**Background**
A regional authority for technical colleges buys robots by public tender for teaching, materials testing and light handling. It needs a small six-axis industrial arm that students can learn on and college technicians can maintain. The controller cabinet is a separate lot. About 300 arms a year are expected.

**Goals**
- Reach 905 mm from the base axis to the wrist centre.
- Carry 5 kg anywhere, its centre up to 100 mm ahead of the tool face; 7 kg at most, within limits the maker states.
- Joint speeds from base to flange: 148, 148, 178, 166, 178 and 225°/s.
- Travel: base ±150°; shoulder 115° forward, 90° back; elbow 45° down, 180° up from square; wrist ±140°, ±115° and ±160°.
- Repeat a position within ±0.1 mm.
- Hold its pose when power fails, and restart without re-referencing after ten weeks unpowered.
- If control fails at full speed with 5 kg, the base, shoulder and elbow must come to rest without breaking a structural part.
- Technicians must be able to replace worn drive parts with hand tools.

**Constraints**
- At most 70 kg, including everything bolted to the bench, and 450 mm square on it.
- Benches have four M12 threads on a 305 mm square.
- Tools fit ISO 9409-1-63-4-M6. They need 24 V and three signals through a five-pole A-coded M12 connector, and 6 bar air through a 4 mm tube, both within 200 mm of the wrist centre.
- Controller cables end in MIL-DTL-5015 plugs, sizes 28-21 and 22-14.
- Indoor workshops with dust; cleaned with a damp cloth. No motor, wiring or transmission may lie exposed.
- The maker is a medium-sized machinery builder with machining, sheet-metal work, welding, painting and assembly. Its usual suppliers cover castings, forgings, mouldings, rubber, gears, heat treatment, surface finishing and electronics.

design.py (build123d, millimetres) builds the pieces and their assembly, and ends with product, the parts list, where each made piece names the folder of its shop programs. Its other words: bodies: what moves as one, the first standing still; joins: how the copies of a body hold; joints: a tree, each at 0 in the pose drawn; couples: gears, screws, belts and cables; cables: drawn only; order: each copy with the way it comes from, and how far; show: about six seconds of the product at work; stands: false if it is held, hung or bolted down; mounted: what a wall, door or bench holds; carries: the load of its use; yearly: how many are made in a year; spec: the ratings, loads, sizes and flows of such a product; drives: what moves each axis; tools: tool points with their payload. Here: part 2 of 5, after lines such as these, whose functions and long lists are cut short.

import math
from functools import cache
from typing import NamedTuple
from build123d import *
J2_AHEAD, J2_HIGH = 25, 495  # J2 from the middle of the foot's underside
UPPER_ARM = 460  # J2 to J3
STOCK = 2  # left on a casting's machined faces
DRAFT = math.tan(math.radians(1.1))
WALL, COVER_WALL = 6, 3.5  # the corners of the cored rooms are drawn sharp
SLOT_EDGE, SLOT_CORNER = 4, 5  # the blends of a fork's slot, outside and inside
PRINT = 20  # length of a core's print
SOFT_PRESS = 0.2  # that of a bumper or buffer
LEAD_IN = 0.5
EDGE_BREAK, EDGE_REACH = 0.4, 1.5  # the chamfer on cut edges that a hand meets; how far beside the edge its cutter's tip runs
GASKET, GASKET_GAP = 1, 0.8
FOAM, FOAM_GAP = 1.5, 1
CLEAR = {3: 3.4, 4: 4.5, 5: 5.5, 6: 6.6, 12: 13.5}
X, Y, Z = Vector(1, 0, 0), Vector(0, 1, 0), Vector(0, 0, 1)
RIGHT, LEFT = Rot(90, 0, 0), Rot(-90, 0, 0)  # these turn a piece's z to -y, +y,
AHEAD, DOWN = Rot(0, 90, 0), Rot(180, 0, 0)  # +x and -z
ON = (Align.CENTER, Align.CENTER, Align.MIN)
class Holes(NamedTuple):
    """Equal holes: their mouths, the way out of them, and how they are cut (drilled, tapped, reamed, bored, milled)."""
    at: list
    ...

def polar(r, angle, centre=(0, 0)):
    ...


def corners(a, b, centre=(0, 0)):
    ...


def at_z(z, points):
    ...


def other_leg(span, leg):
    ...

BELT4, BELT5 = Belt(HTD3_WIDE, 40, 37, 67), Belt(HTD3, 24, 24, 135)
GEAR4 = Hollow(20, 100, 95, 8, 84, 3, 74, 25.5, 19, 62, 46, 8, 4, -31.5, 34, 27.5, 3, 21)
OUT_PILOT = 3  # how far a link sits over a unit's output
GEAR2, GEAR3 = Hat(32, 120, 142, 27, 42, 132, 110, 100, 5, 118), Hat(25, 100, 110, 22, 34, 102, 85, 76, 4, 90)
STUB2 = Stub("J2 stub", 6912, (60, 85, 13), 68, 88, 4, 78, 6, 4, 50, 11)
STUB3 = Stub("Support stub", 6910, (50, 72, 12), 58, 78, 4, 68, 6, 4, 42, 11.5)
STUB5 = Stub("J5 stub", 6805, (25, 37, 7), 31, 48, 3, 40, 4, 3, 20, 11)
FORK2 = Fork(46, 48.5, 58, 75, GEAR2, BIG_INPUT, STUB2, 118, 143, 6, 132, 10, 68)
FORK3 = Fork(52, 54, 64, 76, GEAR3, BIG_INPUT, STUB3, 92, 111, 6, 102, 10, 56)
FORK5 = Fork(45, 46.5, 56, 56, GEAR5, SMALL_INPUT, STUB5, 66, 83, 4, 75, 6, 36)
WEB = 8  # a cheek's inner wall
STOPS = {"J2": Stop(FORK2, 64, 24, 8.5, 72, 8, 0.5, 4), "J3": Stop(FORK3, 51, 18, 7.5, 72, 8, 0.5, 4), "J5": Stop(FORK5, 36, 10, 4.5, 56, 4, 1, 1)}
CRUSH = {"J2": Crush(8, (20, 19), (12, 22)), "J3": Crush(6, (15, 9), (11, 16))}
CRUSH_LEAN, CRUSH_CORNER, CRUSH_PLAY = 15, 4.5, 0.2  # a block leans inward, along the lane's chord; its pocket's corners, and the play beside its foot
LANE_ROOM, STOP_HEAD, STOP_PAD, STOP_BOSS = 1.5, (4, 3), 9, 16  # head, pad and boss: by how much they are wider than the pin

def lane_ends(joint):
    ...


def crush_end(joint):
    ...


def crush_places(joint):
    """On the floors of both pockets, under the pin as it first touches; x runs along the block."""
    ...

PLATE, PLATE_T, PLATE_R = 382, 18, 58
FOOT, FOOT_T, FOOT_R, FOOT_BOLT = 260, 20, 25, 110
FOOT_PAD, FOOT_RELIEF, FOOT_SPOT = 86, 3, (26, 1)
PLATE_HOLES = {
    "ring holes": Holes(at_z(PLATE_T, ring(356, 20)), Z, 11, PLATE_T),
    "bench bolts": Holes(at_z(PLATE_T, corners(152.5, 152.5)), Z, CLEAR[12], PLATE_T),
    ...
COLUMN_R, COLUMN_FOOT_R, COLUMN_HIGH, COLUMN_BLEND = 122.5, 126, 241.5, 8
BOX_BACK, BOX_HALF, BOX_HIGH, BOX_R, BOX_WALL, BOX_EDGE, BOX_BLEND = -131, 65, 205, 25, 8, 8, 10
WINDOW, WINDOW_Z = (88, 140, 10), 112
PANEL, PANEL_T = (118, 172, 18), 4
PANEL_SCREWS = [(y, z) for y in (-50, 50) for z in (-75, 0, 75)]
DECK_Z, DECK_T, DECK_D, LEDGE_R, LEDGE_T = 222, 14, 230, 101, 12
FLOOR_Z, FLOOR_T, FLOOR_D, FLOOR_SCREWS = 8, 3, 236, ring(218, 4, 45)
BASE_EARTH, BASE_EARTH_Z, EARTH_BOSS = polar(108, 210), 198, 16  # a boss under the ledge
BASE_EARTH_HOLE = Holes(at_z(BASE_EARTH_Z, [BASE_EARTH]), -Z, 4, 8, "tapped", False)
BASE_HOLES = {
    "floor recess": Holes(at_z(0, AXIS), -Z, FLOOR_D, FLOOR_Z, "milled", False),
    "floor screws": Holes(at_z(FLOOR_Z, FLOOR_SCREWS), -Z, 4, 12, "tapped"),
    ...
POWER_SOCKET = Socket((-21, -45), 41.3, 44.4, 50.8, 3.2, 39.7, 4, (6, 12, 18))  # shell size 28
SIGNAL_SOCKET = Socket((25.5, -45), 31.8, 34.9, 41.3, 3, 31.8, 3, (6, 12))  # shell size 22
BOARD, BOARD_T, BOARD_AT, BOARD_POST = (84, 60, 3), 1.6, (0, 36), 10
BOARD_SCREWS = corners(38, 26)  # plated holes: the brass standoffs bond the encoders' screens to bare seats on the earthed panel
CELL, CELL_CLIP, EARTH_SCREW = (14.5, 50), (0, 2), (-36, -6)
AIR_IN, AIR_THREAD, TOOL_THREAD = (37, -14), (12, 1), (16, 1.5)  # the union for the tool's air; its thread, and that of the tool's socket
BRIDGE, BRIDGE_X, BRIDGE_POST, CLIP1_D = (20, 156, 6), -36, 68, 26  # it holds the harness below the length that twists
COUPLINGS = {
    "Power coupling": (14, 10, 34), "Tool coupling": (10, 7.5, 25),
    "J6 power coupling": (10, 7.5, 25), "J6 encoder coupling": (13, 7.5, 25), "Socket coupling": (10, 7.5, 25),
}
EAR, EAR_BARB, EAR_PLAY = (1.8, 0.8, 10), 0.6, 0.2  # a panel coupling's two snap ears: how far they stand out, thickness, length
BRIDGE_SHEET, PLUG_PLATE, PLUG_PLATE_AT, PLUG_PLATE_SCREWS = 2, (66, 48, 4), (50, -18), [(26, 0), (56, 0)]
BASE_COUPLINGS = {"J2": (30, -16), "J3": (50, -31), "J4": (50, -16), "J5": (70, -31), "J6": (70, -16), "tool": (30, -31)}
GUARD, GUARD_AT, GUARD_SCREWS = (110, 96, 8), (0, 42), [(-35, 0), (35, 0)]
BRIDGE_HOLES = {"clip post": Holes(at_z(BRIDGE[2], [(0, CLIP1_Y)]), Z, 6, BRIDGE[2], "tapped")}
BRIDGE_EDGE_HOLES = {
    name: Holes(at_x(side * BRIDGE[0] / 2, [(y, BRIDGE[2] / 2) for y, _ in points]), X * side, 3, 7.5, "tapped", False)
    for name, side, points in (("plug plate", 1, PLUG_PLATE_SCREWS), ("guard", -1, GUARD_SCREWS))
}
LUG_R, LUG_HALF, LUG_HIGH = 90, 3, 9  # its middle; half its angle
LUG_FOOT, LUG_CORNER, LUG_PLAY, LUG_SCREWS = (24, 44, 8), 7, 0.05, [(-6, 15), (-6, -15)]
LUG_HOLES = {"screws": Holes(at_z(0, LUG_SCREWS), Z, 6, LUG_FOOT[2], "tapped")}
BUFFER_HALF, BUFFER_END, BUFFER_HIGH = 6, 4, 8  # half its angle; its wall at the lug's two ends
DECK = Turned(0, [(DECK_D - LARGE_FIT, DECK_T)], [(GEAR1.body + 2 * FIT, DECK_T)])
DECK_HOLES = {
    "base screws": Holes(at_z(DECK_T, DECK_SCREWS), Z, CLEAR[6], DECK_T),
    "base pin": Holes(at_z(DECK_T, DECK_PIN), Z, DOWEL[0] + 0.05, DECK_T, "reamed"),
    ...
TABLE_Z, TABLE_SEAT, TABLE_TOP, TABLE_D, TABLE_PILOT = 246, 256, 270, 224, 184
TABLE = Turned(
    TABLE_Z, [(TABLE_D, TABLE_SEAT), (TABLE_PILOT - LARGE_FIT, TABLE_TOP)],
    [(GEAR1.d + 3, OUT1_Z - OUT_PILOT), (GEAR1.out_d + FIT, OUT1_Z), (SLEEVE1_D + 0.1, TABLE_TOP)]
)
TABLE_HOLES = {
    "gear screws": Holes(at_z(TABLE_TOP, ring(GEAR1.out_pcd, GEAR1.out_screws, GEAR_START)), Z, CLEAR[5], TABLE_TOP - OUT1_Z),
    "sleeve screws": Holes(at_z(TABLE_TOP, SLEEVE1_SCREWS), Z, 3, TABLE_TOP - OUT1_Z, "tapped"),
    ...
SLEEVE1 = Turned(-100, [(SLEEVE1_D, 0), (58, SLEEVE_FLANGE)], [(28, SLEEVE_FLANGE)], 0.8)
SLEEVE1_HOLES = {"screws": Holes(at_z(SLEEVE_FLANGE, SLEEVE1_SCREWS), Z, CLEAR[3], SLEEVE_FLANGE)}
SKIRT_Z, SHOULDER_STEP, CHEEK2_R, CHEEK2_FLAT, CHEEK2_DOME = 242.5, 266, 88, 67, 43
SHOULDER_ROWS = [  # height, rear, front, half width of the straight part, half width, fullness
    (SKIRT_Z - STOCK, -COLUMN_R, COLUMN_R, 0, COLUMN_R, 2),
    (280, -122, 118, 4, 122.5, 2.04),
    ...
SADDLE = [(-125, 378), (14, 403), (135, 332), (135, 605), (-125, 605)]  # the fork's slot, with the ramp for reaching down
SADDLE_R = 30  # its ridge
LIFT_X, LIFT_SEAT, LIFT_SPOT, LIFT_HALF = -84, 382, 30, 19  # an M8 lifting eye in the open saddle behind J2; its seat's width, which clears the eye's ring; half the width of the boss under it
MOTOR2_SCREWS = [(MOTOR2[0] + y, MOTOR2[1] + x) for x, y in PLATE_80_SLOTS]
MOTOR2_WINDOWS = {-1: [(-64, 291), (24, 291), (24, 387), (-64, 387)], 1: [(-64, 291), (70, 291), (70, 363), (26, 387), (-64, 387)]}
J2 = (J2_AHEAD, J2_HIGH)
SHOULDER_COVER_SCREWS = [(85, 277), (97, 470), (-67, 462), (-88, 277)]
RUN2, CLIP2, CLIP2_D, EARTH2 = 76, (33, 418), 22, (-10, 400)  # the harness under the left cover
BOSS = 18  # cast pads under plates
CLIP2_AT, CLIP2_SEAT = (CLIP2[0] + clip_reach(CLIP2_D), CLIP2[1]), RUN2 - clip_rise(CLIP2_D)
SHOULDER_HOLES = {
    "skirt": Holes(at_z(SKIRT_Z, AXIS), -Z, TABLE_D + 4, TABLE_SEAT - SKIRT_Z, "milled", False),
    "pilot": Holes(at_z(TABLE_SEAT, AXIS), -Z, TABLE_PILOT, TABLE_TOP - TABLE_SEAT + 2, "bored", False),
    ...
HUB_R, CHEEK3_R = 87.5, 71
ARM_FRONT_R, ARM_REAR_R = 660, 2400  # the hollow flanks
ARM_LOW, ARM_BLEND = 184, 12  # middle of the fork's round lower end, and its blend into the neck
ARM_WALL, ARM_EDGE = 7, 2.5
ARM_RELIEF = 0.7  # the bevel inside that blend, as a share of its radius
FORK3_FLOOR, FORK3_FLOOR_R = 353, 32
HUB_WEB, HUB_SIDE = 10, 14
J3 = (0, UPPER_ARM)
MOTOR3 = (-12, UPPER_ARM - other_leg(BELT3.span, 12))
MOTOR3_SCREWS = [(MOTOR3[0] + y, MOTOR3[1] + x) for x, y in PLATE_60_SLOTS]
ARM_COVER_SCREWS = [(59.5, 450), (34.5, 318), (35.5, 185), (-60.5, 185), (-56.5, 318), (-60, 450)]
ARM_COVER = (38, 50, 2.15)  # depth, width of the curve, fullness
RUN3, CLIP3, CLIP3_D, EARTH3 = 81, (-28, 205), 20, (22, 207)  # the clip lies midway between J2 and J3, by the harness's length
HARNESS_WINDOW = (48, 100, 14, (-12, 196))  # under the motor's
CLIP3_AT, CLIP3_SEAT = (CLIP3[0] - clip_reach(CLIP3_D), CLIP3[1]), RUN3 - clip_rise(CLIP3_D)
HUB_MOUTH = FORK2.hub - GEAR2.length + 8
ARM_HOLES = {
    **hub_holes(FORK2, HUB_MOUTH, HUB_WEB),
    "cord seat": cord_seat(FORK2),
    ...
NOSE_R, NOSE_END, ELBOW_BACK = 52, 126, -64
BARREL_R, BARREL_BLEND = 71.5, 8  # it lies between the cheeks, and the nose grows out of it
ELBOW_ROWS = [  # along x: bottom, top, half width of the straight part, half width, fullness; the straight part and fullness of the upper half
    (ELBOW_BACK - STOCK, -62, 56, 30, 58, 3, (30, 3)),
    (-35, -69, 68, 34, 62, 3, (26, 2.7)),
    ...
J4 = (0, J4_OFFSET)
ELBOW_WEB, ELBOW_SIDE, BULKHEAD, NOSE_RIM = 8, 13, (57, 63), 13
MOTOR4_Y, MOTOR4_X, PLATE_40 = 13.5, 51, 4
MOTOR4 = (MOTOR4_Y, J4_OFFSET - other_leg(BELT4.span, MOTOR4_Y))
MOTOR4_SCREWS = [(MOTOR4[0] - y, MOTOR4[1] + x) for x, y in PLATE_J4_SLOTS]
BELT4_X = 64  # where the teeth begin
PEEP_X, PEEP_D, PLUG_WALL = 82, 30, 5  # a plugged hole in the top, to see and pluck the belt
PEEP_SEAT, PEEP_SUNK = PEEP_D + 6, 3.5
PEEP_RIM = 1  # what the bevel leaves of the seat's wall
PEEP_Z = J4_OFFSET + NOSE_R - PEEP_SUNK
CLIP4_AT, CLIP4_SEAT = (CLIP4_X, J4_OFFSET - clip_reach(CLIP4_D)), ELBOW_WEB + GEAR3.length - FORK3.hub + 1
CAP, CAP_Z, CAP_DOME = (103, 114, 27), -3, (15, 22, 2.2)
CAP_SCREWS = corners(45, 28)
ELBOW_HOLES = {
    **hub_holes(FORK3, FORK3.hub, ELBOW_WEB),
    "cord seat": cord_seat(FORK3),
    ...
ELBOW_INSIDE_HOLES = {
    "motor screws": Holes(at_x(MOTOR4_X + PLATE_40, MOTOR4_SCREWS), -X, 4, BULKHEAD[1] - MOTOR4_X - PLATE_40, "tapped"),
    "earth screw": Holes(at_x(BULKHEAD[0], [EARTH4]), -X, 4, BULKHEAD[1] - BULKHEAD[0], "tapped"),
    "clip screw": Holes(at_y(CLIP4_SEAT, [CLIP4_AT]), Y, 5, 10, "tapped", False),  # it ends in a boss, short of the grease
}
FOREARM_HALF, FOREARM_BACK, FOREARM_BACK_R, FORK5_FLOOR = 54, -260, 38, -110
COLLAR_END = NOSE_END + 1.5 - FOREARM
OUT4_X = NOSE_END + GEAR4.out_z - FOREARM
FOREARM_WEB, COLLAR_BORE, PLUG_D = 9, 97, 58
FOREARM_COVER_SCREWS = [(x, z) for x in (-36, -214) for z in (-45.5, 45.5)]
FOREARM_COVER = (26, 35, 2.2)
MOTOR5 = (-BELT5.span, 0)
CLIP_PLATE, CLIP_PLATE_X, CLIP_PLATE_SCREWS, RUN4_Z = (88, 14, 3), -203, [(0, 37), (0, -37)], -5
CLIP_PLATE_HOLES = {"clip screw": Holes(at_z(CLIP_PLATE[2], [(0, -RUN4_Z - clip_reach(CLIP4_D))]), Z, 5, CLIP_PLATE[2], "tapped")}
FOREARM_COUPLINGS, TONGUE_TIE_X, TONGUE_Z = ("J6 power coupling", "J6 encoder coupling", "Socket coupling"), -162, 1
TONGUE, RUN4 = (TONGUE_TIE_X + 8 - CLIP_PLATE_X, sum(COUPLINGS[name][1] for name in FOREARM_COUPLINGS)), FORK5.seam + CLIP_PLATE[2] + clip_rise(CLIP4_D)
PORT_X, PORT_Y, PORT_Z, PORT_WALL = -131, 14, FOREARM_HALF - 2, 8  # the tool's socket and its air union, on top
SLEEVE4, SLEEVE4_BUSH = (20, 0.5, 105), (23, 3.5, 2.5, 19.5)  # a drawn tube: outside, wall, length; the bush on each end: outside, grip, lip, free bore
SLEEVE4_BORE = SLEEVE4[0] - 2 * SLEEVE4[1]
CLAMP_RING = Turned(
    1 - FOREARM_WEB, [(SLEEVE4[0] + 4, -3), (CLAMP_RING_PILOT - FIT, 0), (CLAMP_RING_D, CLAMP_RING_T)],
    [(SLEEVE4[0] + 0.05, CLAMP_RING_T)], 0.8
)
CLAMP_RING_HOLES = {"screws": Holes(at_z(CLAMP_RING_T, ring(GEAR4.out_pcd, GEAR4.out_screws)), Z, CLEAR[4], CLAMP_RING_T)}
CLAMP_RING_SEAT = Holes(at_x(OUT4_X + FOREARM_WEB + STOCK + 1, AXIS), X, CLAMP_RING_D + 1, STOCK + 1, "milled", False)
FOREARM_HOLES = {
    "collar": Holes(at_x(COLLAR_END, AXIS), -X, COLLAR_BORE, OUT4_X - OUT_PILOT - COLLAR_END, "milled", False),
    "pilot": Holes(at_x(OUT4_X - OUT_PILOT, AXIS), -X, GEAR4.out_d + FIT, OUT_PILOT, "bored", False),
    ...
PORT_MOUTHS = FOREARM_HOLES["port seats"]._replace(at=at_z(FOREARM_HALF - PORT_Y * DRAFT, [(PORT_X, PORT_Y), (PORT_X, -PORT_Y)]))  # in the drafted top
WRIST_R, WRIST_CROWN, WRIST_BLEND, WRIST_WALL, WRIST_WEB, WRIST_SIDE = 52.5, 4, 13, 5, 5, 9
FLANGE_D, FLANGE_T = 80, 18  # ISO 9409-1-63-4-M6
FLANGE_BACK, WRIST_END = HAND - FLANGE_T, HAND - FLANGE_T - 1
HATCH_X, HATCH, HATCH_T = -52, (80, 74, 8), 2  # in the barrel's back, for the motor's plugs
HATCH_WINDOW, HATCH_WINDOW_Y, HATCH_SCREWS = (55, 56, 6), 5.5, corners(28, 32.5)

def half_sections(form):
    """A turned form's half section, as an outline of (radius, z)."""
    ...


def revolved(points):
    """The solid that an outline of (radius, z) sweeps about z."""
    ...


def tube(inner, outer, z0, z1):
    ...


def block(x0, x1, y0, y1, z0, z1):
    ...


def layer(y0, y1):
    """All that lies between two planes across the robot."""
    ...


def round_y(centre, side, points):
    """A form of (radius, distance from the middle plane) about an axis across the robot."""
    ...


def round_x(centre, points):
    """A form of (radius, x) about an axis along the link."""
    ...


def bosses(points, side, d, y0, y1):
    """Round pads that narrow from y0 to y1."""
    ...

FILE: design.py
def cutters(patterns):
    """What the holes take away; a seat has a lead-in."""
    out = []
    for h in patterns.values():
        r = h.d / 2
        mouth = [(r + LEAD_IN, 0), (r, -LEAD_IN)] if h.kind == "bored" else [(r, 0)]
        depth = h.depth + (0.6 if h.through else 0)
        tool = revolved([(0, 0), *mouth, (r, -depth), (0, -depth)])
        out += [Plane(p, z_dir=h.out).location * tool for p in h.at]
    return out


def countersinks(*patterns, size):
    """The chamfers of holes' mouths."""
    return [
        Plane(p, z_dir=h.out).location * revolved([(0, size), (h.d / 2 + 2 * size, size), (h.d / 2 - size, -2 * size), (0, -2 * size)])
        for h in patterns for p in h.at
    ]


def rounded_polygon(points, r):
    with BuildSketch() as shape:
        Polygon(*points, align=None)
        if r:
            fillet(shape.vertices(), r)
    return shape.face().outer_wire()


def oblong(w, h, r, centre=(0, 0)):
    return rounded_polygon(corners(w / 2, h / 2, centre), r)


def beside(y):
    """The plane across the robot at y; its x and y are the link's x and z."""
    return Plane.XZ.offset(-y)


def across(wire, y0, y1):
    return Solid.extrude(Face(beside(y0) * wire), (0, y1 - y0, 0))


def along(wire, x0, x1):
    return Solid.extrude(Face(Plane.YZ.offset(x0) * wire), (x1 - x0, 0, 0))


def drafted(outline, *ys, inset=0):
    """A slab across the robot whose outline draws in from the parting at y = 0."""
    return Solid.make_loft([beside(y) * outline(inset + abs(y) * DRAFT) for y in ys], ruled=True)


def dome(outline, depth, reach, fullness, wall=0):
    """A cover's skin on z = 0, or with wall the room under it; it starts below the rim, in the stock."""
    turns = [math.radians(a) for a in (12, 26, 41, 56, 69, 78)]
    curve = [(1 - math.cos(t) ** (2 / fullness), math.sin(t) ** (2 / fullness)) for t in turns]
    levels = [(0, -2 * STOCK), (0, 0)] + [(e / curve[-1][0] * (reach - wall), h / curve[-1][1] * (depth - wall)) for e, h in curve]
    return Solid.make_loft([Pos(0, 0, z) * outline(wall + e + 2 * DRAFT * z) for e, z in levels])


def quarter(a, half, flat, fullness):
    """Evenly spaced points of an outline, from a on the parting to half beside it."""
    lean, power = 1.5 * DRAFT * min(1, 12 * (fullness - 2)), 2 / fullness
    fine = [(1, flat * k / 20) for k in range(20) if flat] + [
        (math.cos(t) ** power, flat + (half - flat) * math.sin(t) ** power) for t in (k * math.pi / 400 for k in range(200))
    ] + [(0, half)]
    run = [0]
    for (u, v), (u2, v2) in zip(fine, fine[1:]):
        run.append(run[-1] + math.hypot(u2 - u, 1.5 * (v2 - v) / half))
    points = []
    for k in range(13):
        s = run[-1] * k / 12
        i = min(max(sum(r <= s for r in run) - 1, 0), len(run) - 2)
        u, v = (p + (q - p) * (s - run[i]) / (run[i + 1] - run[i]) for p, q in zip(fine[i], fine[i + 1]))
        points.append((u * (a - lean * v), v))
    return points


def section(place, low, high, flat, half, fullness, upper=None):
    """A link's outline from low to high, half wide to each side of the parting; upper is the flat and fullness at high, if they differ."""
    a = (high - low) / 2
    points = quarter(a, half, *(upper or (flat, fullness))) + [(-u, v) for u, v in quarter(a, half, flat, fullness)[-2::-1]]
    return Wire([Edge.make_spline([place(low + a + u, side * v) for u, v in points[::side]], parameters=list(range(25))) for side in (1, -1)])


def forked(body, slot):
    """A link with its fork's slot, whose corners and edges are blended."""
    with BuildPart() as gap:
        add(slot)
        fillet([e for end in (0, -1) for e in gap.faces().sort_by(Axis.Y)[end].edges()], SLOT_CORNER)
    with BuildPart() as link:
        add(body)
        add(gap.part, mode=Mode.SUBTRACT)
        fillet([e for e in link.edges() if all(form.shell().distance_to(e @ 0.5) < 0.001 for form in (gap.part, body))], SLOT_EDGE)
    return link.part


def end_face(link, out):
    """The machined face with which a link ends in the direction out."""
    return link.faces().filter_by(Plane((0, 0, 0), z_dir=out)).group_by(Axis((0, 0, 0), out))[-1].sort_by(SortBy.AREA)[-1]


def rims(link, *outs):
    return ShapeList(edge for out in outs for edge in end_face(link, out).outer_wire().edges())


def cutter_tip(face, run, t):
    """Where the chamfer mill's tip is as it breaks a run of a flat face's edge, and the way from the edge to there."""
    out = face.normal_at()
    aside = (run % t).cross(out) * (-1 if face.is_inside(run @ 0.5 + (run % 0.5).cross(out) * EDGE_BREAK) else 1)
    return run @ t + aside * EDGE_REACH - out * (EDGE_REACH + EDGE_BREAK), aside


def edge_break(face, run):
    """What the chamfer takes off there."""
    rise, sections, count = face.normal_at() * 2 * EDGE_REACH, [], max(12, round(run.length / 6))
    for k in range(count + 1):
        tip, aside = cutter_tip(face, run, k / count)
        sections.append(Wire.make_polygon([tip, tip + rise - aside * 2 * EDGE_REACH, tip + rise]))
    return Solid.make_loft(sections)


def turned(form, holes=None, *others):
    """A turned piece with its holes and other cuts."""
    with BuildPart() as piece:
        with BuildSketch(Plane.XZ):
            Polygon(*half_sections(form), align=None)
        revolve(axis=Axis.Z)
        if holes or others:
            add([*cutters(holes or {}), *others], mode=Mode.SUBTRACT)
    return piece.part


# ================================================================ mounting plate and base
def make_mounting_plate():
    with BuildPart() as plate:
        with BuildSketch():
            RectangleRounded(PLATE, PLATE, PLATE_R)
        extrude(amount=PLATE_T)
        chamfer(plate.faces().sort_by(Axis.Z)[-1].edges(), 1)
        add(cutters(PLATE_HOLES), mode=Mode.SUBTRACT)
        add(countersinks(PLATE_HOLES["ring holes"], PLATE_HOLES["bench bolts"], size=0.8), mode=Mode.SUBTRACT)
    return plate.part


def box_outline(inset, bottom):
    """The connector box, seen from behind."""
    half, top = BOX_HALF - inset, BOX_HIGH - inset
    with BuildSketch() as shape:
        Polygon((-half - 1.5, bottom), (half + 1.5, bottom), (half - 2.5, top), (2.5 - half, top), align=None)
        fillet(shape.vertices().group_by(Axis.Y)[-1], BOX_R - inset)
        if inset:
            fillet(shape.vertices().group_by(Axis.Y)[0], 4)
    return shape.face().outer_wire()


@cache
def base_outside():
    """As cast, foot upward. The blend round column and box runs out over the foot's edges."""
    with BuildPart() as box:
        add(along(box_outline(0, -STOCK), BOX_BACK - 3 * STOCK, -80))
        split(bisect_by=Plane((BOX_BACK - STOCK, 0, BOX_HIGH), z_dir=(1, 0, -0.9 * DRAFT)))
        fillet(box.faces().sort_by(Axis.X)[0].edges().sort_by(Axis.Z)[1:], BOX_EDGE)
    with BuildPart() as base:
        with BuildSketch(Plane.XZ):
            Polygon((0, -STOCK), (COLUMN_FOOT_R + 0.3, -STOCK), (COLUMN_R, COLUMN_HIGH + STOCK), (0, COLUMN_HIGH + STOCK), align=None)
        revolve(axis=Axis.Z)
        column = base.part
        add(box.part)
        fillet([e for e in new_edges(column, box.part, combined=base.part) if e.center().Z > 0], BOX_BLEND)
        add(block(-FOOT, FOOT, -FOOT, FOOT, -STOCK, FOOT_T))
        fillet(base.faces().filter_by(Plane.XY).sort_by(Axis.Z)[1].inner_wires()[0].edges(), COLUMN_BLEND)
        with BuildSketch(Plane.XY.offset(-STOCK)):
            RectangleRounded(FOOT, FOOT, FOOT_R)
        extrude(amount=COLUMN_HIGH + 3 * STOCK, taper=1.5, mode=Mode.INTERSECT)
        top = base.faces().filter_by(Plane.XY).filter_by_position(Axis.Z, FOOT_T - 1, FOOT_T + 1)
        fillet([e for face in top for e in face.edges() if e.geom_type == GeomType.LINE and max(map(abs, e.center())) > FOOT / 2 - 1], 1.5)
        add(box.part)
        with Locations(*at_z(FOOT_T - FOOT_SPOT[1], corners(FOOT_BOLT, FOOT_BOLT))):
            Cone(FOOT_SPOT[0] - 1, FOOT_SPOT[0] + 3, 4 * FOOT_SPOT[1], align=ON, mode=Mode.SUBTRACT)
    return base.part


@cache
def base_cores():
    bore, seat, top = FLOOR_D / 2 - STOCK, DECK_D / 2 - STOCK, COLUMN_HIGH + STOCK
    with BuildPart() as core:
        with BuildSketch(Plane.XZ):
            Polygon(
                (0, -STOCK - PRINT), (bore - 2, -STOCK - PRINT), (bore, -STOCK), (bore, FOOT_T), (COLUMN_FOOT_R - 7.5, FOOT_T + 10),
                (COLUMN_R - 7, DECK_Z - LEDGE_T - 10), (LEDGE_R, DECK_Z - LEDGE_T), (LEDGE_R, DECK_Z + STOCK), (seat, DECK_Z + STOCK),
                (seat, top), (seat - 2, top + PRINT), (0, top + PRINT), align=None
            )
        revolve(axis=Axis.Z)
        add(along(box_outline(7, FOOT_T + 6), BOX_BACK + BOX_WALL, -85))
        with Locations(*at_z(FLOOR_Z - STOCK, FLOOR_SCREWS)):  # lugs for the floor
            Cylinder(9, 12 + STOCK, align=ON, mode=Mode.SUBTRACT)
        with Locations((*BASE_EARTH, BASE_EARTH_Z)):
            Cylinder(EARTH_BOSS / 2, DECK_Z - LEDGE_T - BASE_EARTH_Z + 1, align=ON, mode=Mode.SUBTRACT)
    return core.solids()


def make_base():
    with BuildPart() as base:
        add(base_outside())
        add(base_cores(), mode=Mode.SUBTRACT)
        add(block(BOX_BACK, FOOT, -FOOT, FOOT, 0, COLUMN_HIGH), mode=Mode.INTERSECT)
        Box(2 * FOOT_PAD, 2 * FOOT, 2 * FOOT_RELIEF, mode=Mode.SUBTRACT)  # it stands on four pads
        Box(2 * FOOT, 2 * FOOT_PAD, 2 * FOOT_RELIEF, mode=Mode.SUBTRACT)
        add(along(oblong(*WINDOW, (0, WINDOW_Z)), BOX_BACK, BOX_BACK + BOX_WALL + 1), mode=Mode.SUBTRACT)
        add(cutters({**BASE_HOLES, "earth screw": BASE_EARTH_HOLE}), mode=Mode.SUBTRACT)
    return base.part


def make_base_floor():
    with BuildPart() as floor:
        with BuildSketch():
            Circle(FLOOR_D / 2 - 0.5)
            with Locations(*FLOOR_SCREWS):
                Circle(CLEAR[4] / 2, mode=Mode.SUBTRACT)
        extrude(amount=FLOOR_T)
    return floor.part


def socket_screws(socket, centre=(0, 0)):
    return corners(socket.holes / 2, socket.holes / 2, centre)


SOCKETS = {"Power socket": POWER_SOCKET, "Signal socket": SIGNAL_SOCKET}
BOARD_POSTS = [(BOARD_AT[0] + x, BOARD_AT[1] + y) for x, y in BOARD_SCREWS]
PANEL_HOLES = {
    **{name: Holes(at_z(0, socket_screws(socket, socket.at)), Z, socket.screw, PANEL_T, "tapped") for name, socket in SOCKETS.items()},
    "clip and earth": Holes(at_z(0, [CELL_CLIP, EARTH_SCREW]), Z, 4, PANEL_T, "tapped"),
    "air union": Holes(at_z(0, [AIR_IN]), Z, AIR_THREAD[0], PANEL_T, "tapped", fine=AIR_THREAD[1]),
    "standoffs": Holes(at_z(0, BOARD_POSTS), Z, CLEAR[3], PANEL_T),
}


def make_connector_panel():
    with BuildPart() as panel:
        with BuildSketch():
            RectangleRounded(*PANEL)
            for points, d in ((PANEL_SCREWS, CLEAR[4]), *(([socket.at], socket.shell + 0.7) for socket in SOCKETS.values())):
                with Locations(*points):
                    Circle(d / 2, mode=Mode.SUBTRACT)
        extrude(amount=-PANEL_T)
        add(cutters(PANEL_HOLES), mode=Mode.SUBTRACT)
    return panel.part


def make_junction_board():
    with BuildPart() as board:
        with BuildSketch():
            RectangleRounded(*BOARD)
            with Locations(*BOARD_SCREWS):
                Circle(1.6, mode=Mode.SUBTRACT)
        extrude(amount=BOARD_T)
    return board.part


def lug_outline(half_angle, longer=0):
    """A wedge whose flanks point at the J1 axis; the origin is its middle."""
    inner, outer = ((x, (LUG_R + x) * math.tan(math.radians(half_angle))) for x in (-LUG_FOOT[0] / 2 - longer, LUG_FOOT[0] / 2 + longer))
    return rounded_polygon([(inner[0], -inner[1]), (outer[0], -outer[1]), outer, inner], 1 + longer / 2)


def lug_pocket(side):
    """The outline of the pocket for a lug's foot, ahead of the axis (side 1) or behind it."""
    return oblong(LUG_FOOT[0] + LUG_PLAY, LUG_FOOT[1] + LUG_PLAY, LUG_CORNER, (side * LUG_R, 0))


def make_j1_stop_lug():
    with BuildPart() as lug:
        with BuildSketch():
            RectangleRounded(*LUG_FOOT[:2], LUG_CORNER)
        extrude(amount=-LUG_FOOT[2])
        chamfer(lug.faces().sort_by(Axis.Z)[0].edges(), LEAD_IN)
        with BuildSketch():
            add(Face(lug_outline(LUG_HALF)))
        extrude(amount=LUG_HIGH)
        add(cutters(LUG_HOLES), mode=Mode.SUBTRACT)
    return lug.part


def make_buffer_ring():
    with BuildPart() as buffer:
        with BuildSketch():
            add(Face(lug_outline(BUFFER_HALF, BUFFER_END)))
            add(Face(lug_outline(LUG_HALF).offset_2d(-SOFT_PRESS / 2)), mode=Mode.SUBTRACT)
        extrude(amount=BUFFER_HIGH)
    return buffer.part


def make_j1_deck():
    return turned(DECK, DECK_HOLES, Solid.extrude(Face(Pos(0, 0, DECK_T) * lug_pocket(-1)), -Z * LUG_FOOT[2]))


def make_harness_bridge():
    with BuildPart() as bridge:
        with BuildSketch():
            RectangleRounded(*BRIDGE[:2], 5)
            with Locations((0, BRIDGE_POST), (0, -BRIDGE_POST)):
                Circle(CLEAR[6] / 2, mode=Mode.SUBTRACT)
        extrude(amount=BRIDGE[2])
        add(cutters({**BRIDGE_HOLES, **BRIDGE_EDGE_HOLES}), mode=Mode.SUBTRACT)
    return bridge.part


def base_coupling(line):
    return "Tool coupling" if line == "tool" else "Power coupling"


def make_plug_plate():
    with BuildPart() as plate:
        with BuildSketch():
            with Locations(PLUG_PLATE_AT):
                RectangleRounded(*PLUG_PLATE)
            with Locations(*PLUG_PLATE_SCREWS):
                Circle(CLEAR[3] / 2, mode=Mode.SUBTRACT)
            for line, spot in BASE_COUPLINGS.items():
                wide, high, _ = COUPLINGS[base_coupling(line)]
                with Locations(spot):
                    Rectangle(wide + 2 * EAR[0] + EAR_PLAY, high + EAR_PLAY, mode=Mode.SUBTRACT)
        extrude(amount=BRIDGE_SHEET)
    return plate.part


def make_belt_guard():
    with BuildPart() as guard:
        with BuildSketch():
            with Locations(GUARD_AT):
                RectangleRounded(*GUARD)
            with Locations(*GUARD_SCREWS):
                Circle(CLEAR[3] / 2, mode=Mode.SUBTRACT)
        extrude(amount=BRIDGE_SHEET)
    return guard.part


def make_j1_table():
    return turned(TABLE, TABLE_HOLES, Solid.extrude(Face(Pos(0, 0, TABLE_Z) * lug_pocket(1)), Z * LUG_FOOT[2]))


def make_j1_sleeve():
    return turned(SLEEVE1, SLEEVE1_HOLES)


# ================================================================ shoulder
@cache
def shoulder_skin(inset=0):
    """Column, cheeks and covers as one body; with inset, the room inside a wall so thick."""
    r = CHEEK2_R - inset
    rows = [(z, x0 + inset, x1 - inset, flat, half - inset, n) for z, x0, x1, flat, half, n in SHOULDER_ROWS]
    for t in map(math.radians, (19, 37, 53, 67, 78, 84)):
        rise, run = math.sin(t), math.cos(t)  # the round top; its last rows draw in, so that the crown closes smoothly
        flat, half = CHEEK2_FLAT * (1 - 0.3 * rise ** 40), CHEEK2_FLAT + (CHEEK2_DOME - inset) * run ** 0.75 - 14 * rise ** 60
        rows.append((J2_HIGH + r * rise, J2_AHEAD - r * run, J2_AHEAD + r * run, flat, half, 2.4))
    return Solid.make_loft([section(lambda x, y, z=z: Vector(x, y, z), *row) for z, *row in rows])


def cover_zone(side, y, z, lean=0):
    """What lies outside a shoulder cover's seam."""
    return along(rounded_polygon([(side * y, z + lean * 60), (side * (y + 60), z), (side * (y + 60), 700), (side * y, 700)], 0), -200, 200)


def saddle_outline(inset):
    with BuildSketch() as shape:
        Polygon(*SADDLE, align=None)
        fillet(shape.vertices().sort_by_distance((*SADDLE[1], 0))[0], SADDLE_R)
    outline = shape.face().outer_wire()
    return outline.offset_2d(-inset, kind=Kind.INTERSECTION) if inset else outline


@cache
def shoulder_outside():
    with BuildPart() as shoulder:
        add(shoulder_skin())
        add([cover_zone(side, FORK2.seam + STOCK, SHOULDER_STEP + STOCK - 1, DRAFT) for side in (1, -1)], mode=Mode.SUBTRACT)
    return forked(shoulder.part, drafted(saddle_outline, -FORK2.cheek, 0, FORK2.cheek))


def stop_boss(centre, joint):
    """It runs into the rim of the cheek."""
    stop = STOPS[joint]
    return bosses([polar(stop.r + 3, 90, centre)], 1, stop.pin + STOP_BOSS, stop.fork.cheek + WEB - 1, stop.seat + STOCK)


@cache
def shoulder_cores():
    web, raw, bottom, top = FORK2.cheek + WEB, FORK2.seat + STOCK, SKIRT_Z - STOCK, SHOULDER_STEP + STOCK
    with BuildPart() as webs:  # the cheeks' inner walls, the saddle between them, and their pads
        add([layer(side * FORK2.cheek, side * web) for side in (1, -1)])
        add(across(saddle_outline(-ARM_WALL), -FORK2.cheek, FORK2.cheek))
        add(block(-COLUMN_R, LIFT_X + LIFT_HALF, -LIFT_HALF, LIFT_HALF, LIFT_SEAT - 22, LIFT_SEAT))  # the lifting eye's boss, grown from the rear wall
        add(bosses([J2], -1, FORK2.d, web - 1, raw) + bosses([J2], 1, STUB2.d, web - 1, raw) + stop_boss(J2, "J2"))
        add(bosses(MOTOR2_SCREWS, -1, BOSS, web - 1, raw) + bosses([CLIP2_AT, EARTH2], 1, BOSS - 2, web - 1, CLIP2_SEAT + STOCK))
        add([b for side in (1, -1) for b in bosses(SHOULDER_COVER_SCREWS, side, 12, web - 1, FORK2.seam + STOCK)])
        add([across(rounded_polygon(window, 8), side * 80, 0) for side, window in MOTOR2_WINDOWS.items()], mode=Mode.SUBTRACT)
        add(
            [round_y(J2, side, [(d / 2 - STOCK, FORK2.cheek), (d / 2 - STOCK, 80)]) for side, d in ((-1, FORK2.spigot), (1, STUB2.pilot))],
            mode=Mode.SUBTRACT
        )
    with BuildPart() as core:
        add(shoulder_skin(WALL))
        split(bisect_by=Plane.XY.offset(top))
        add(webs.part, mode=Mode.SUBTRACT)
        add(revolved([
            (0, bottom - PRINT - 5), (COLUMN_R - 1, bottom - PRINT), (COLUMN_R + 0.5, bottom), (TABLE_D / 2, bottom),
            (TABLE_D / 2, TABLE_SEAT - STOCK), (TABLE_PILOT / 2 - STOCK, TABLE_SEAT - STOCK), (TABLE_PILOT / 2 - STOCK, top + 10), (0, top + 10)
        ]))
    return core.solids()


def make_shoulder():
    with BuildPart() as shoulder:
        add(shoulder_outside())
        add(shoulder_cores(), mode=Mode.SUBTRACT)
        split(bisect_by=Plane.XY.offset(SKIRT_Z))
        add([cover_zone(side, FORK2.seam, SHOULDER_STEP) for side in (1, -1)], mode=Mode.SUBTRACT)
        add(cutters(SHOULDER_HOLES), mode=Mode.SUBTRACT)
    return shoulder.part


# ================================================================ covers: each lies with its rim on z = 0
COVER_SEAT = {3: 4.2, 4: 5.2}  # under a screw's head
SUNK = {3: 6, 4: 8}
SHOULDER_COVER_EDGE = SHOULDER_STEP + FOAM_GAP


def sunk_holes(points, screw, high):
    return {
        "counterbores": Holes(at_z(high, points), Z, SUNK[screw], high - COVER_SEAT[screw], "milled", False),
        "screws": Holes(at_z(0, points), -Z, CLEAR[screw], COVER_SEAT[screw]),
    }


def cover_forms(skin, room, points, screw, high, wash=0):
    """A cover as cast: its outside with stock under the rim, and its core, which leaves a boss for each screw, and room round it for a coat of wash."""
    under = block(-700, 700, -700, 700, -400, -STOCK)
    with BuildPart() as core:
        add(room)
        add(under, mode=Mode.SUBTRACT)
        with Locations(*at_z(-2 * STOCK, points)):
            Cone(SUNK[screw] / 2 + 2.4 + wash, SUNK[screw] / 2 + 3.6 + wash, high + 2 * STOCK, align=ON, mode=Mode.SUBTRACT)
    with BuildPart() as outside:
        add(skin)
        add(under, mode=Mode.SUBTRACT)
    return outside.part, core.solids().sort_by(SortBy.VOLUME)[-1]


def finished_cover(forms, holes):
    with BuildPart() as cover:
        add(forms[0])
        add(forms[1], mode=Mode.SUBTRACT)
        add(block(-700, 700, -700, 700, -10, 0), mode=Mode.SUBTRACT)
        add(cutters(holes), mode=Mode.SUBTRACT)
    return cover.part


def cover_place(fork, side):
    """A left cover is the right one's mirror image in its own xz plane."""
    return (LEFT if side > 0 else RIGHT) * Pos(0, 0, fork.seam + GASKET_GAP)


SHOULDER_COVER_HOLES = sunk_holes(SHOULDER_COVER_SCREWS, 4, 32)
ARM_COVER_HOLES = sunk_holes(ARM_COVER_SCREWS, 4, 34)
FOREARM_COVER_HOLES = sunk_holes(FOREARM_COVER_SCREWS, 3, 24)
CAP_HOLES = sunk_holes(CAP_SCREWS, 3, 15)


@cache
def shoulder_cover_forms():
    laid = cover_place(FORK2, -1).inverse()
    end = Plane((0, SHOULDER_COVER_EDGE - STOCK, 0), z_dir=(0, 1, -DRAFT))
    return [form.split(end) for form in cover_forms(laid * shoulder_skin(), laid * shoulder_skin(COVER_WALL), SHOULDER_COVER_SCREWS, 4, 34)]


@cache
def make_right_shoulder_cover():
    with BuildPart() as cover:
        add(finished_cover(shoulder_cover_forms(), SHOULDER_COVER_HOLES))
        split(bisect_by=Plane((0, SHOULDER_COVER_EDGE, 0), z_dir=Y))
    return cover.part


def make_left_shoulder_cover():
    return mirror(make_right_shoulder_cover(), Plane.XZ)


@cache
def arm_cover_forms(wash=0):
    def outline(inset):
        return fork_outline(inset + FORK3.seam * DRAFT)
    return cover_forms(dome(outline, *ARM_COVER), dome(outline, *ARM_COVER, COVER_WALL), ARM_COVER_SCREWS, 4, 34, wash)


@cache
def make_right_arm_cover():
    return finished_cover(arm_cover_forms(), ARM_COVER_HOLES)


def make_left_arm_cover():
    return mirror(make_right_arm_cover(), Plane.XZ)


@cache
def forearm_cover_forms():
    def outline(inset):
        return forearm_outline(inset + FORK5.seam * DRAFT)
    return cover_forms(dome(outline, *FOREARM_COVER), dome(outline, *FOREARM_COVER, COVER_WALL), FOREARM_COVER_SCREWS, 3, 24)


def make_forearm_cover():
    return finished_cover(forearm_cover_forms(), FOREARM_COVER_HOLES)


def cap_outline(inset):
    return oblong(CAP[0] - 2 * inset, CAP[1] - 2 * inset, CAP[2] - inset)


@cache
def elbow_cap_forms():
    return cover_forms(dome(cap_outline, *CAP_DOME), dome(cap_outline, *CAP_DOME, COVER_WALL), CAP_SCREWS, 3, 15)


def make_elbow_cap():
    return finished_cover(elbow_cap_forms(), CAP_HOLES)


# ================================================================ gaskets
def gasket(outer, inner, points, screw):
    with BuildPart() as sheet:
        with BuildSketch():
            add(Face(outer))
            add(Face(inner), mode=Mode.SUBTRACT)
            with Locations(*points):
                Circle(CLEAR[screw] / 2 + 3.8)
            add(Face(outer), mode=Mode.INTERSECT)
            with Locations(*points):
                Circle(CLEAR[screw] / 2, mode=Mode.SUBTRACT)
        extrude(amount=GASKET)
    return sheet.part

def shoulder_seam(inset):
    """The outline of the shoulder at the covers' seam, from the step upward."""
    laid = (cover_place(FORK2, -1).inverse() * shoulder_skin(inset)).split(Plane((0, SHOULDER_STEP - inset + 0.6, 0), z_dir=Y))
    return laid.split(Plane.XY).faces().filter_by(Plane.XY).sort_by(SortBy.AREA)[-1].outer_wire()


def make_shoulder_gasket():
    return gasket(shoulder_seam(0.5), shoulder_seam(5), SHOULDER_COVER_SCREWS, 4)


def make_shoulder_strip():
    """The foam under a shoulder cover's open end; x and y are those of the shoulder."""
    end = make_right_shoulder_cover().faces().filter_by(Plane.XZ).sort_by(Axis.Y)[0]
    with BuildPart() as strip:
        extrude(Pos(0, 0, -SHOULDER_COVER_EDGE) * cover_place(FORK2, -1) * end, amount=FOAM, dir=Z)
    return strip.part


def make_arm_gasket():
    return gasket(fork_outline(FORK3.seam * DRAFT + 0.5), fork_outline(FORK3.seam * DRAFT + 5), ARM_COVER_SCREWS, 4)


def make_forearm_gasket():
    return gasket(forearm_outline(FORK5.seam * DRAFT + 0.5), forearm_outline(FORK5.seam * DRAFT + 5), FOREARM_COVER_SCREWS, 3)


def make_cap_gasket():
    return gasket(cap_outline(0.5), cap_outline(5), CAP_SCREWS, 3)


def make_hatch_gasket():
    return gasket(oblong(*HATCH), oblong(HATCH[0] - 12, HATCH_WINDOW[1] + 2, HATCH_WINDOW[2]), HATCH_SCREWS, 3)


def make_panel_gasket():
    return gasket(oblong(*PANEL), oblong(*WINDOW), PANEL_SCREWS, 4)


# ================================================================ upper arm
def flank(radius, side):
    """The hollow arc that touches the hub and the elbow's cheek: x, z, radius."""
    z = ((radius + HUB_R) ** 2 - (radius + CHEEK3_R) ** 2 + UPPER_ARM ** 2) / (2 * UPPER_ARM)
    return (side * other_leg(radius + HUB_R, z), z, radius)


FRONT, REAR = flank(ARM_FRONT_R, 1), flank(ARM_REAR_R, -1)


def between_flanks(z):
    """The circle at this height that touches both flanks: x, z, radius."""
    x = 0
    for _ in range(12):
        ahead, behind = (math.hypot(x - c[0], z - c[1]) - c[2] for c in (FRONT, REAR))
        x += (ahead - behind) / 2
    return (x, z, ahead)


def waisted(low, inset):
    """The upper arm from the side, from the circle low up to the elbow."""
    top = (*J3, CHEEK3_R)

    def touch(c, f):
        return Vector(c[0], c[1]) + Vector(f[0] - c[0], f[1] - c[1]).normalized() * (c[2] - inset)

    def middle(f):
        return Vector(f[0] - math.copysign(f[2] + inset, f[0]), f[1])

    with BuildLine() as outline:
        ThreePointArc(touch(low, FRONT), middle(FRONT), touch(top, FRONT))
        ThreePointArc(touch(top, FRONT), (0, UPPER_ARM + CHEEK3_R - inset), touch(top, REAR))
        ThreePointArc(touch(top, REAR), middle(REAR), touch(low, REAR))
        ThreePointArc(touch(low, REAR), (low[0], low[1] - low[2] + inset), touch(low, FRONT))
    return outline.wire()


def neck_outline(inset):
    return waisted((0, 0, HUB_R), inset)


def fork_outline(inset):
    return waisted(between_flanks(ARM_LOW), inset)


def fork_slot(inset):
    """The slot for the elbow housing; its floor is rounded into both flanks."""
    r, top, wide = FORK3_FLOOR_R, UPPER_ARM + CHEEK3_R + PRINT - inset, 100 - inset
    ends = []
    for x, z, radius in (FRONT, REAR):
        middle = Vector(x - math.copysign(other_leg(radius + r + inset - 0.3, FORK3_FLOOR - r - z), x), FORK3_FLOOR - r)
        ends.append((middle + Y * r, middle + (Vector(x, z) - middle).normalized() * r))
    (front_top, front), (rear_top, rear) = ends
    with BuildLine() as outline:
        Polyline(rear, (-wide, rear.Y + inset), (-wide, top), (wide, top), (wide, front.Y + inset), front)
        RadiusArc(front, front_top, -r)
        Line(front_top, rear_top)
        RadiusArc(rear_top, rear, -r)
    return outline.wire()


def lane_core(joint, inner, face):
    """A hub's left side: the stop's lane, the hole for the bearing, and their print."""
    stop, (start, end) = STOPS[joint], lane_ends(joint)
    r, half, seat = stop.r, stop.pin / 2 + LANE_ROOM, stop.fork.stub.bearing[1] / 2 - STOCK
    with BuildLine() as lane:
        arcs = [CenterArc((0, 0), r + side * half, start, end - start) for side in (1, -1)]
        for t in (0, 1):
            Line(*(arc @ t for arc in arcs))
    with BuildPart() as core:
        add(round_y((0, 0), 1, [(seat, inner - 1), (seat, face), (r + half + 1, face), (r + half - 1, face + PRINT)]))
        add(across(lane.wire(), stop.fork.hub - stop.depth, face + 1))
    return core.part


def crush_pockets(joint):
    """The outlines of the blocks' pockets, on the hub's face."""
    crush, end = CRUSH[joint], crush_end(joint)
    return [place * Pos(0, 0, crush.thick) * oblong(end, crush.foot[1] + CRUSH_PLAY, CRUSH_CORNER, (end / 2, 0)) for place in crush_places(joint)]


def fork_blend_sections():
    """Plane, corner and radius of the blend between the fork's round end and the neck's left side. It narrows where the neck's edges come close."""
    x, z, radius = between_flanks(ARM_LOW)
    sunk, border = 0.1, FORK2.hub * DRAFT + ARM_EDGE  # it begins just under both faces
    for angle in (197, 200, 204, 209, 215, 223, 234, 250, 270, 290, 307, 319, 328, 334, 339, 343, 346):
        out, corner = Vector(*polar(1, angle)), Vector(radius - FORK2.hub * DRAFT - sunk, FORK2.hub - sunk)
        r = ARM_BLEND
        while min((Vector(x - c[0], z - c[1]) + out * (corner.X + r)).length - c[2] for c in (FRONT, REAR)) < border:
            r -= 0.05
        yield Plane((x, 0, z), x_dir=(out.X, 0, out.Y), z_dir=(-out.Y, 0, out.X)), corner, r


def fork_blend():
    sections = []
    for plane, corner, r in fork_blend_sections():
        top = corner + Vector(-r * DRAFT, r)
        with BuildLine() as outline:
            RadiusArc(top, corner + X * r, -r)
            Polyline(corner + X * r, corner + Vector(r, -1), corner + Vector(-2, -1), top - X * 2, top)
        sections.append(plane * outline.wire())
    return Solid.make_loft(sections)


def fork_relief():
    """The core takes off the corner behind that blend, which keeps the wall even."""
    sections = []
    for plane, corner, r in fork_blend_sections():
        inside, leg = corner - Vector(ARM_WALL + 1, ARM_WALL + 1), ARM_RELIEF * r + 3
        sections.append(plane * Wire.make_polygon([inside, inside + X * leg, inside + Y * leg]))
    return Solid.make_loft(sections)


@cache
def upper_arm_outside():
    with BuildPart() as neck:
        with BuildSketch(Plane.XZ):
            add(Face(neck_outline(0)))
        extrude(amount=FORK2.hub, taper=math.degrees(DRAFT))
        fillet(neck.faces().sort_by(Axis.Y)[0].edges(), ARM_EDGE)
        mirror(about=Plane.XZ)
        split(bisect_by=Plane.XY.offset(ARM_LOW + 30), keep=Keep.BOTTOM)
    with BuildPart() as arm:
        add(neck.part)
        add(drafted(fork_outline, -FORK3.seam - STOCK, 0, FORK3.seam + STOCK))
        add([fork_blend(), mirror(fork_blend(), Plane.XZ, mode=Mode.PRIVATE)])
    return forked(arm.part, drafted(fork_slot, -FORK3.cheek, 0, FORK3.cheek))


@cache
def upper_arm_cores():
    web, raw, out, floor = FORK3.cheek + WEB, FORK3.seat + STOCK, FORK3.seam + STOCK, FORK2.hub - GEAR2.length
    side_wall = FORK2.hub - HUB_SIDE
    with BuildPart() as core:
        add(across(neck_outline(ARM_WALL + 0.5), ARM_WALL - FORK2.hub, FORK2.hub - ARM_WALL))
        add([round_y((0, 0), 1, [(HUB_R - 1, y0), (HUB_R - 1, y1)]) for y0, y1 in ((-FORK2.hub, HUB_WEB - floor), (side_wall, FORK2.hub))], mode=Mode.SUBTRACT)
        add(across(fork_outline(ARM_WALL + 0.5), -FORK3.cheek, FORK3.cheek))
        add([fork_relief(), mirror(fork_relief(), Plane.XZ, mode=Mode.PRIVATE)])
        add(across(fork_slot(0), -60, 60).moved(Pos(0, 0, -ARM_WALL - 2)), mode=Mode.SUBTRACT)
        add(lane_core("J2", side_wall, FORK2.hub))
        for side in (1, -1):
            with BuildPart():  # the pocket under a cover
                add(drafted(fork_outline, side * web, side * (out + PRINT), inset=WALL))
                add(bosses([J3], side, STUB3.d if side > 0 else FORK3.d, web - 1, raw), mode=Mode.SUBTRACT)
                if side > 0:
                    add(bosses([CLIP3_AT, EARTH3], 1, BOSS - 2, web - 1, CLIP3_SEAT + STOCK) + stop_boss(J3, "J3"), mode=Mode.SUBTRACT)
                else:
                    add(bosses(MOTOR3_SCREWS, -1, BOSS, web - 1, raw), mode=Mode.SUBTRACT)
                add(bosses(ARM_COVER_SCREWS, side, 11, web - 1, out), mode=Mode.SUBTRACT)
        add(across(oblong(66, 84, 8, MOTOR3), -web - 1, web + 1))
        add(across(oblong(*HARNESS_WINDOW), 0, web + 1))
        add([round_y(J3, side, [(d / 2 - STOCK, FORK3.cheek), (d / 2 - STOCK, out)]) for side, d in ((-1, FORK3.spigot), (1, STUB3.pilot))])
    seat, room = GEAR2.d / 2 - STOCK, HUB_R - 8.5
    gear_room = round_y(
        (0, 0), -1,
        [
            (54, floor - 2), (58, floor + STOCK), (seat, floor + STOCK), (seat, HUB_MOUTH), (room - 2, HUB_MOUTH), (room, HUB_MOUTH + 2),
            (room, FORK2.hub), (room - 2, FORK2.hub + PRINT)
        ]
    )
    return [*core.solids(), gear_room]


def make_upper_arm():
    with BuildPart() as arm:
        add(upper_arm_outside())
        for core in upper_arm_cores():
            add(core, mode=Mode.SUBTRACT)
        add(layer(-FORK3.seam, FORK3.seam), mode=Mode.INTERSECT)
        add(cutters(ARM_HOLES), mode=Mode.SUBTRACT)
        add([Solid.extrude(Face(outline), -Y * CRUSH["J2"].thick) for outline in crush_pockets("J2")], mode=Mode.SUBTRACT)
    return arm.part


# ================================================================ elbow housing
@cache
def elbow_skin(inset=0):
    """Nose and back, and the barrel across them; with inset, the room inside a wall so thick."""
    r, wide = BARREL_R - inset, FORK3.hub + 4 * STOCK
    with BuildPart() as skin:
        add(Solid.make_loft([
            section(lambda z, y, x=x: Vector(x, y, z), z0 + inset, z1 - inset, flat, half - inset, *rest) for x, z0, z1, flat, half, *rest in ELBOW_ROWS
        ]))
        add(round_y((0, 0), 1, [(r - 2 * wide * DRAFT, -wide), (r, 0), (r - 2 * wide * DRAFT, wide)]))
    return skin.part


@cache
def elbow_outside():
    with BuildPart() as elbow:
        add(elbow_skin())
        add(block(ELBOW_BACK - STOCK, NOSE_END + STOCK, -FORK3.hub - STOCK, FORK3.hub + STOCK, -99, 99), mode=Mode.INTERSECT)
        fillet([e for face in elbow.faces().filter_by(GeomType.CONE) for e in face.edges().filter_by(GeomType.BSPLINE)], BARREL_BLEND)
    return elbow.part


def blind_boss():
    """It stands in the gear's hollow, over the end of the clip's screw."""
    floor = FORK3.hub - GEAR3.length
    return bosses([CLIP4_AT], -1, BOSS - 7, floor - 2, floor + 6)


@cache
def elbow_cores():
    floor, face, side_wall, back, front = FORK3.hub - GEAR3.length, FORK3.hub + STOCK, FORK3.hub - ELBOW_SIDE, ELBOW_BACK - STOCK, NOSE_END + STOCK
    web, bore = ELBOW_WEB - floor, GEAR4.body / 2 - STOCK
    with BuildSketch() as belt_way:
        SlotCenterPoint(((J4[0] + MOTOR4[0]) / 2, (J4[1] + MOTOR4[1]) / 2), J4, 43)
    keyhole = belt_way.face().outer_wire()
    with BuildPart() as core:
        add(elbow_skin(WALL))
        add(
            block(back - 1, BULKHEAD[0], web, side_wall, -99, 99).fuse(block(
                BULKHEAD[1], NOSE_END - NOSE_RIM, WALL - FORK3.hub + 1, FORK3.hub - WALL - 1, -99, 99
            )),
            mode=Mode.INTERSECT
        )
        add([round_x(p, [(5.5, MOTOR4_X + PLATE_40 - 1.5), (6, BULKHEAD[0] + 1)]) for p in MOTOR4_SCREWS], mode=Mode.SUBTRACT)
        add(bosses([CLIP4_AT], 1, BOSS - 6, web - 1, CLIP4_SEAT), mode=Mode.SUBTRACT)
        add(Pos(PEEP_X, 0) * tube(0, PEEP_D + 12, PEEP_Z - PLUG_WALL, 99), mode=Mode.SUBTRACT)
        add(along(keyhole, BULKHEAD[0] + 1.5, BELT4_X + BELT4.tooth.face + 4))
        add(along(keyhole, BULKHEAD[0] - 5, BULKHEAD[1]) & layer(web, side_wall))
        add(round_x(J4, [(9, BULKHEAD[0] - 8), (SLEEVE4_BUSH[0] / 2 + 2, BULKHEAD[0] - 5), (SLEEVE4_BUSH[0] / 2 + 2, BULKHEAD[1])]))
        add(round_x(J4, [(bore, NOSE_END - NOSE_RIM - 1), (bore, front), (NOSE_R + 0.5, front), (NOSE_R - 1, front + PRINT), (1, front + PRINT + 3)]))
        add(lane_core("J3", side_wall, face))
        add(along(oblong(side_wall - web - 2, 100, 12, ((side_wall + web) / 2, CAP_Z - 2)), back - 1, back + 2))
        add(along(oblong(2 * face + 1, 122, 30, (0, CAP_Z)), back - PRINT, back))
    seat = GEAR3.d / 2 - STOCK
    gear_room = round_y((0, 0), -1, [(41, floor - 1.5), (44.5, floor + STOCK), (seat, floor + STOCK), (seat, face), (seat - 2, face + PRINT)])
    return [*core.solids(), gear_room.cut(*blind_boss())]


@cache
def elbow_faced():
    return (elbow_outside() & block(ELBOW_BACK, NOSE_END, -FORK3.hub, FORK3.hub, -99, 99)).solid()


def elbow_edges(out):
    """The square runs round the back, or round a side's barrel and half way into its blends; the rest of a side runs out into the cast skin."""
    edges = rims(elbow_faced(), out)
    if out.Y:
        halves = [edge.trim(t, t + 0.5) for edge in edges.filter_by(GeomType.CIRCLE, reverse=True) for t in (0, 0.5)]
        return [Wire([arc, *(half for half in halves if half.distance_to(arc) < 0.01)]) for arc in edges.filter_by(GeomType.CIRCLE)]
    return [*edges.filter_by(GeomType.LINE), *Wire.combine(edges.filter_by(GeomType.LINE, reverse=True))]


def make_elbow_housing():
    rim, tip = NOSE_R - EDGE_BREAK, NOSE_R + EDGE_REACH
    with BuildPart() as elbow:
        add(elbow_faced())
        add(Pos(NOSE_END, *J4) * AHEAD * revolved([(rim - 1, 1), (tip, 1), (tip, rim - tip)]), mode=Mode.SUBTRACT)
        for out in (-X, Y, -Y):
            for run in elbow_edges(out):
                add(edge_break(end_face(elbow_faced(), out), run), mode=Mode.SUBTRACT)
        for core in elbow_cores():
            add(core, mode=Mode.SUBTRACT)
        add(cutters(ELBOW_HOLES), mode=Mode.SUBTRACT)
        add(Pos(PEEP_X, 0, PEEP_Z) * Solid.make_cone(PEEP_SEAT / 2 - PEEP_RIM, PEEP_SEAT / 2 + PEEP_SUNK, PEEP_RIM + PEEP_SUNK), mode=Mode.SUBTRACT)
        add(blind_boss())
        add(cutters(ELBOW_INSIDE_HOLES), mode=Mode.SUBTRACT)
        add([Solid.extrude(Face(outline), -Y * CRUSH["J3"].thick) for outline in crush_pockets("J3")], mode=Mode.SUBTRACT)
    return elbow.part


# ================================================================ forearm
def forearm_outline(inset):
    half, back, r = FOREARM_HALF - inset, FOREARM_BACK + inset, FOREARM_BACK_R - inset
    with BuildLine() as outline:
        Line((0, half), (back + r, half))
        RadiusArc((back + r, half), (back, half - r), -r)
        Line((back, half - r), (back, r - half))
        RadiusArc((back, r - half), (back + r, -half), -r)
        Line((back + r, -half), (0, -half))
        ThreePointArc((0, -half), (half, 0), (0, half))
    return outline.wire()


def wrist_slot(inset):
    return oblong(FOREARM_HALF + PRINT - FORK5_FLOOR - 2 * inset, 2 * (FOREARM_HALF + PRINT - inset), 0, ((FOREARM_HALF + PRINT + FORK5_FLOOR) / 2, 0))


@cache
def forearm_outside():
    with BuildPart() as forearm:
        add(drafted(forearm_outline, -FORK5.seam - STOCK, 0, FORK5.seam + STOCK))
        add(round_x((0, 0), [(NOSE_R, COLLAR_END - STOCK), (NOSE_R, FOREARM_BACK + FOREARM_BACK_R)]))
    return forked(forearm.part, drafted(wrist_slot, -FORK5.cheek, 0, FORK5.cheek))


@cache
def forearm_cores():
    out, end, inner = FORK5.seam + STOCK, COLLAR_END - STOCK, OUT4_X + FOREARM_WEB + STOCK

    def window(w, h, x, side):
        return drafted(lambda i: oblong(w - 2 * i, h - 2 * i, 9 - i, (x, 0)), side * (FORK5.cheek - 1), side * (out + PRINT), inset=-1)

    with BuildPart() as core:
        add(across(forearm_outline(WALL + 0.5), -FORK5.cheek, FORK5.cheek))
        split(bisect_by=Plane((FORK5_FLOOR - 5, 0, 0), z_dir=-X))
        add(block(PORT_X - 12, FORK5_FLOOR, -PORT_Y - 12, PORT_Y + 12, PORT_Z - PORT_WALL, FOREARM_HALF), mode=Mode.SUBTRACT)  # a pad under the ports
        add(round_x((0, 0), [(41, inner), (44, inner + 3), (44, FOREARM_BACK + 22)]))
        add(round_x((0, 0), [(PLUG_D / 2, FORK5_FLOOR - 6), (PLUG_D / 2, FORK5_FLOOR + 1)]))
        add([window(56, 46, MOTOR5[0], -1), window(112, 64, -186, 1)])
        add([
            round_y((0, 0), side, [(d / 2 - STOCK, FORK5.cheek - 1), (d / 2 - STOCK, out), (d / 2 - STOCK - 2, out + PRINT)])
            for side, d in ((-1, FORK5.spigot), (1, STUB5.pilot))
        ])
    bore, floor = COLLAR_BORE / 2 - STOCK, OUT4_X - OUT_PILOT - STOCK
    collar = round_x(
        (0, 0),
        [
            (1, end - PRINT - 3), (NOSE_R - 1, end - PRINT), (NOSE_R, end), (bore, end), (bore, floor), (GEAR4.out_d / 2 - STOCK, floor),
            (GEAR4.out_d / 2 - STOCK, OUT4_X - STOCK)
        ]
    )
    return [*core.solids(), collar]


@cache
def forearm_faced():
    return (forearm_outside() & block(COLLAR_END, 99, -FORK5.seam, FORK5.seam, -99, 99)).solid()


def make_forearm():
    with BuildPart() as forearm:
        add(forearm_faced())
        chamfer(rims(forearm.part, Y, -Y, -X), EDGE_BREAK)
        for core in forearm_cores():
            add(core, mode=Mode.SUBTRACT)
        add(cutters({**FOREARM_HOLES, "ring seat": CLAMP_RING_SEAT}), mode=Mode.SUBTRACT)
        add(countersinks(FOREARM_HOLES["collar"], size=LEAD_IN) + countersinks(PORT_MOUTHS, size=LEAD_IN), mode=Mode.SUBTRACT)
    return forearm.part


def make_clip_plate():
    with BuildPart() as plate:
        with BuildSketch():
            SlotOverall(*CLIP_PLATE[:2], rotation=90)
            with Locations((0, -TONGUE_Z)):
                RectangleRounded(*TONGUE, 3, align=(Align.MIN, Align.CENTER))
            with Locations(*CLIP_PLATE_SCREWS):
                Circle(CLEAR[4] / 2, mode=Mode.SUBTRACT)
        extrude(amount=CLIP_PLATE[2])
        add(cutters(CLIP_PLATE_HOLES), mode=Mode.SUBTRACT)
    return plate.part


def make_j4_clamp_ring():
    return turned(CLAMP_RING, CLAMP_RING_HOLES)


def make_j4_sleeve():
    with BuildPart() as sleeve:
        with BuildSketch():
            Circle(SLEEVE4[0] / 2)
            Circle(SLEEVE4_BORE / 2, mode=Mode.SUBTRACT)
        extrude(amount=-SLEEVE4[2])
    return sleeve.part


# ================================================================ wrist
@cache
def wrist_outside():
    """A crowned barrel that blends into the nose."""
    wide = FORK5.hub + 25
    with BuildPart() as wrist:
        with BuildSketch():
            with BuildLine():
                Polyline((WRIST_CROWN - WRIST_R, -wide), (0, -wide), (0, wide), (WRIST_CROWN - WRIST_R, wide))
                for side in (1, -1):
                    TangentArc((-WRIST_R, 0), (WRIST_CROWN - WRIST_R, side * wide), tangent=(DRAFT, side))
            make_face()
        revolve(axis=Axis.Y)
        add(round_x((0, 0), [(FLANGE_D / 2, 0), (FLANGE_D / 2, WRIST_END + STOCK)]))
        fillet(wrist.edges().filter_by(GeomType.BSPLINE), WRIST_BLEND)
        with BuildPart():  # the hatch's pad
            add(drafted(lambda inset: oblong(2 * (STOCK - HATCH_X) - 2 * inset, HATCH[1] + 2 - 2 * inset, 0), -HATCH[0] / 2, 0, HATCH[0] / 2, inset=-0.5))
            add(along(oblong(HATCH[0] + 2, HATCH[1] + 4, HATCH[2] + 2), HATCH_X - 2 * STOCK, -20), mode=Mode.INTERSECT)
        add(layer(-FORK5.hub - STOCK, FORK5.hub + STOCK), mode=Mode.INTERSECT)
    return wrist.part
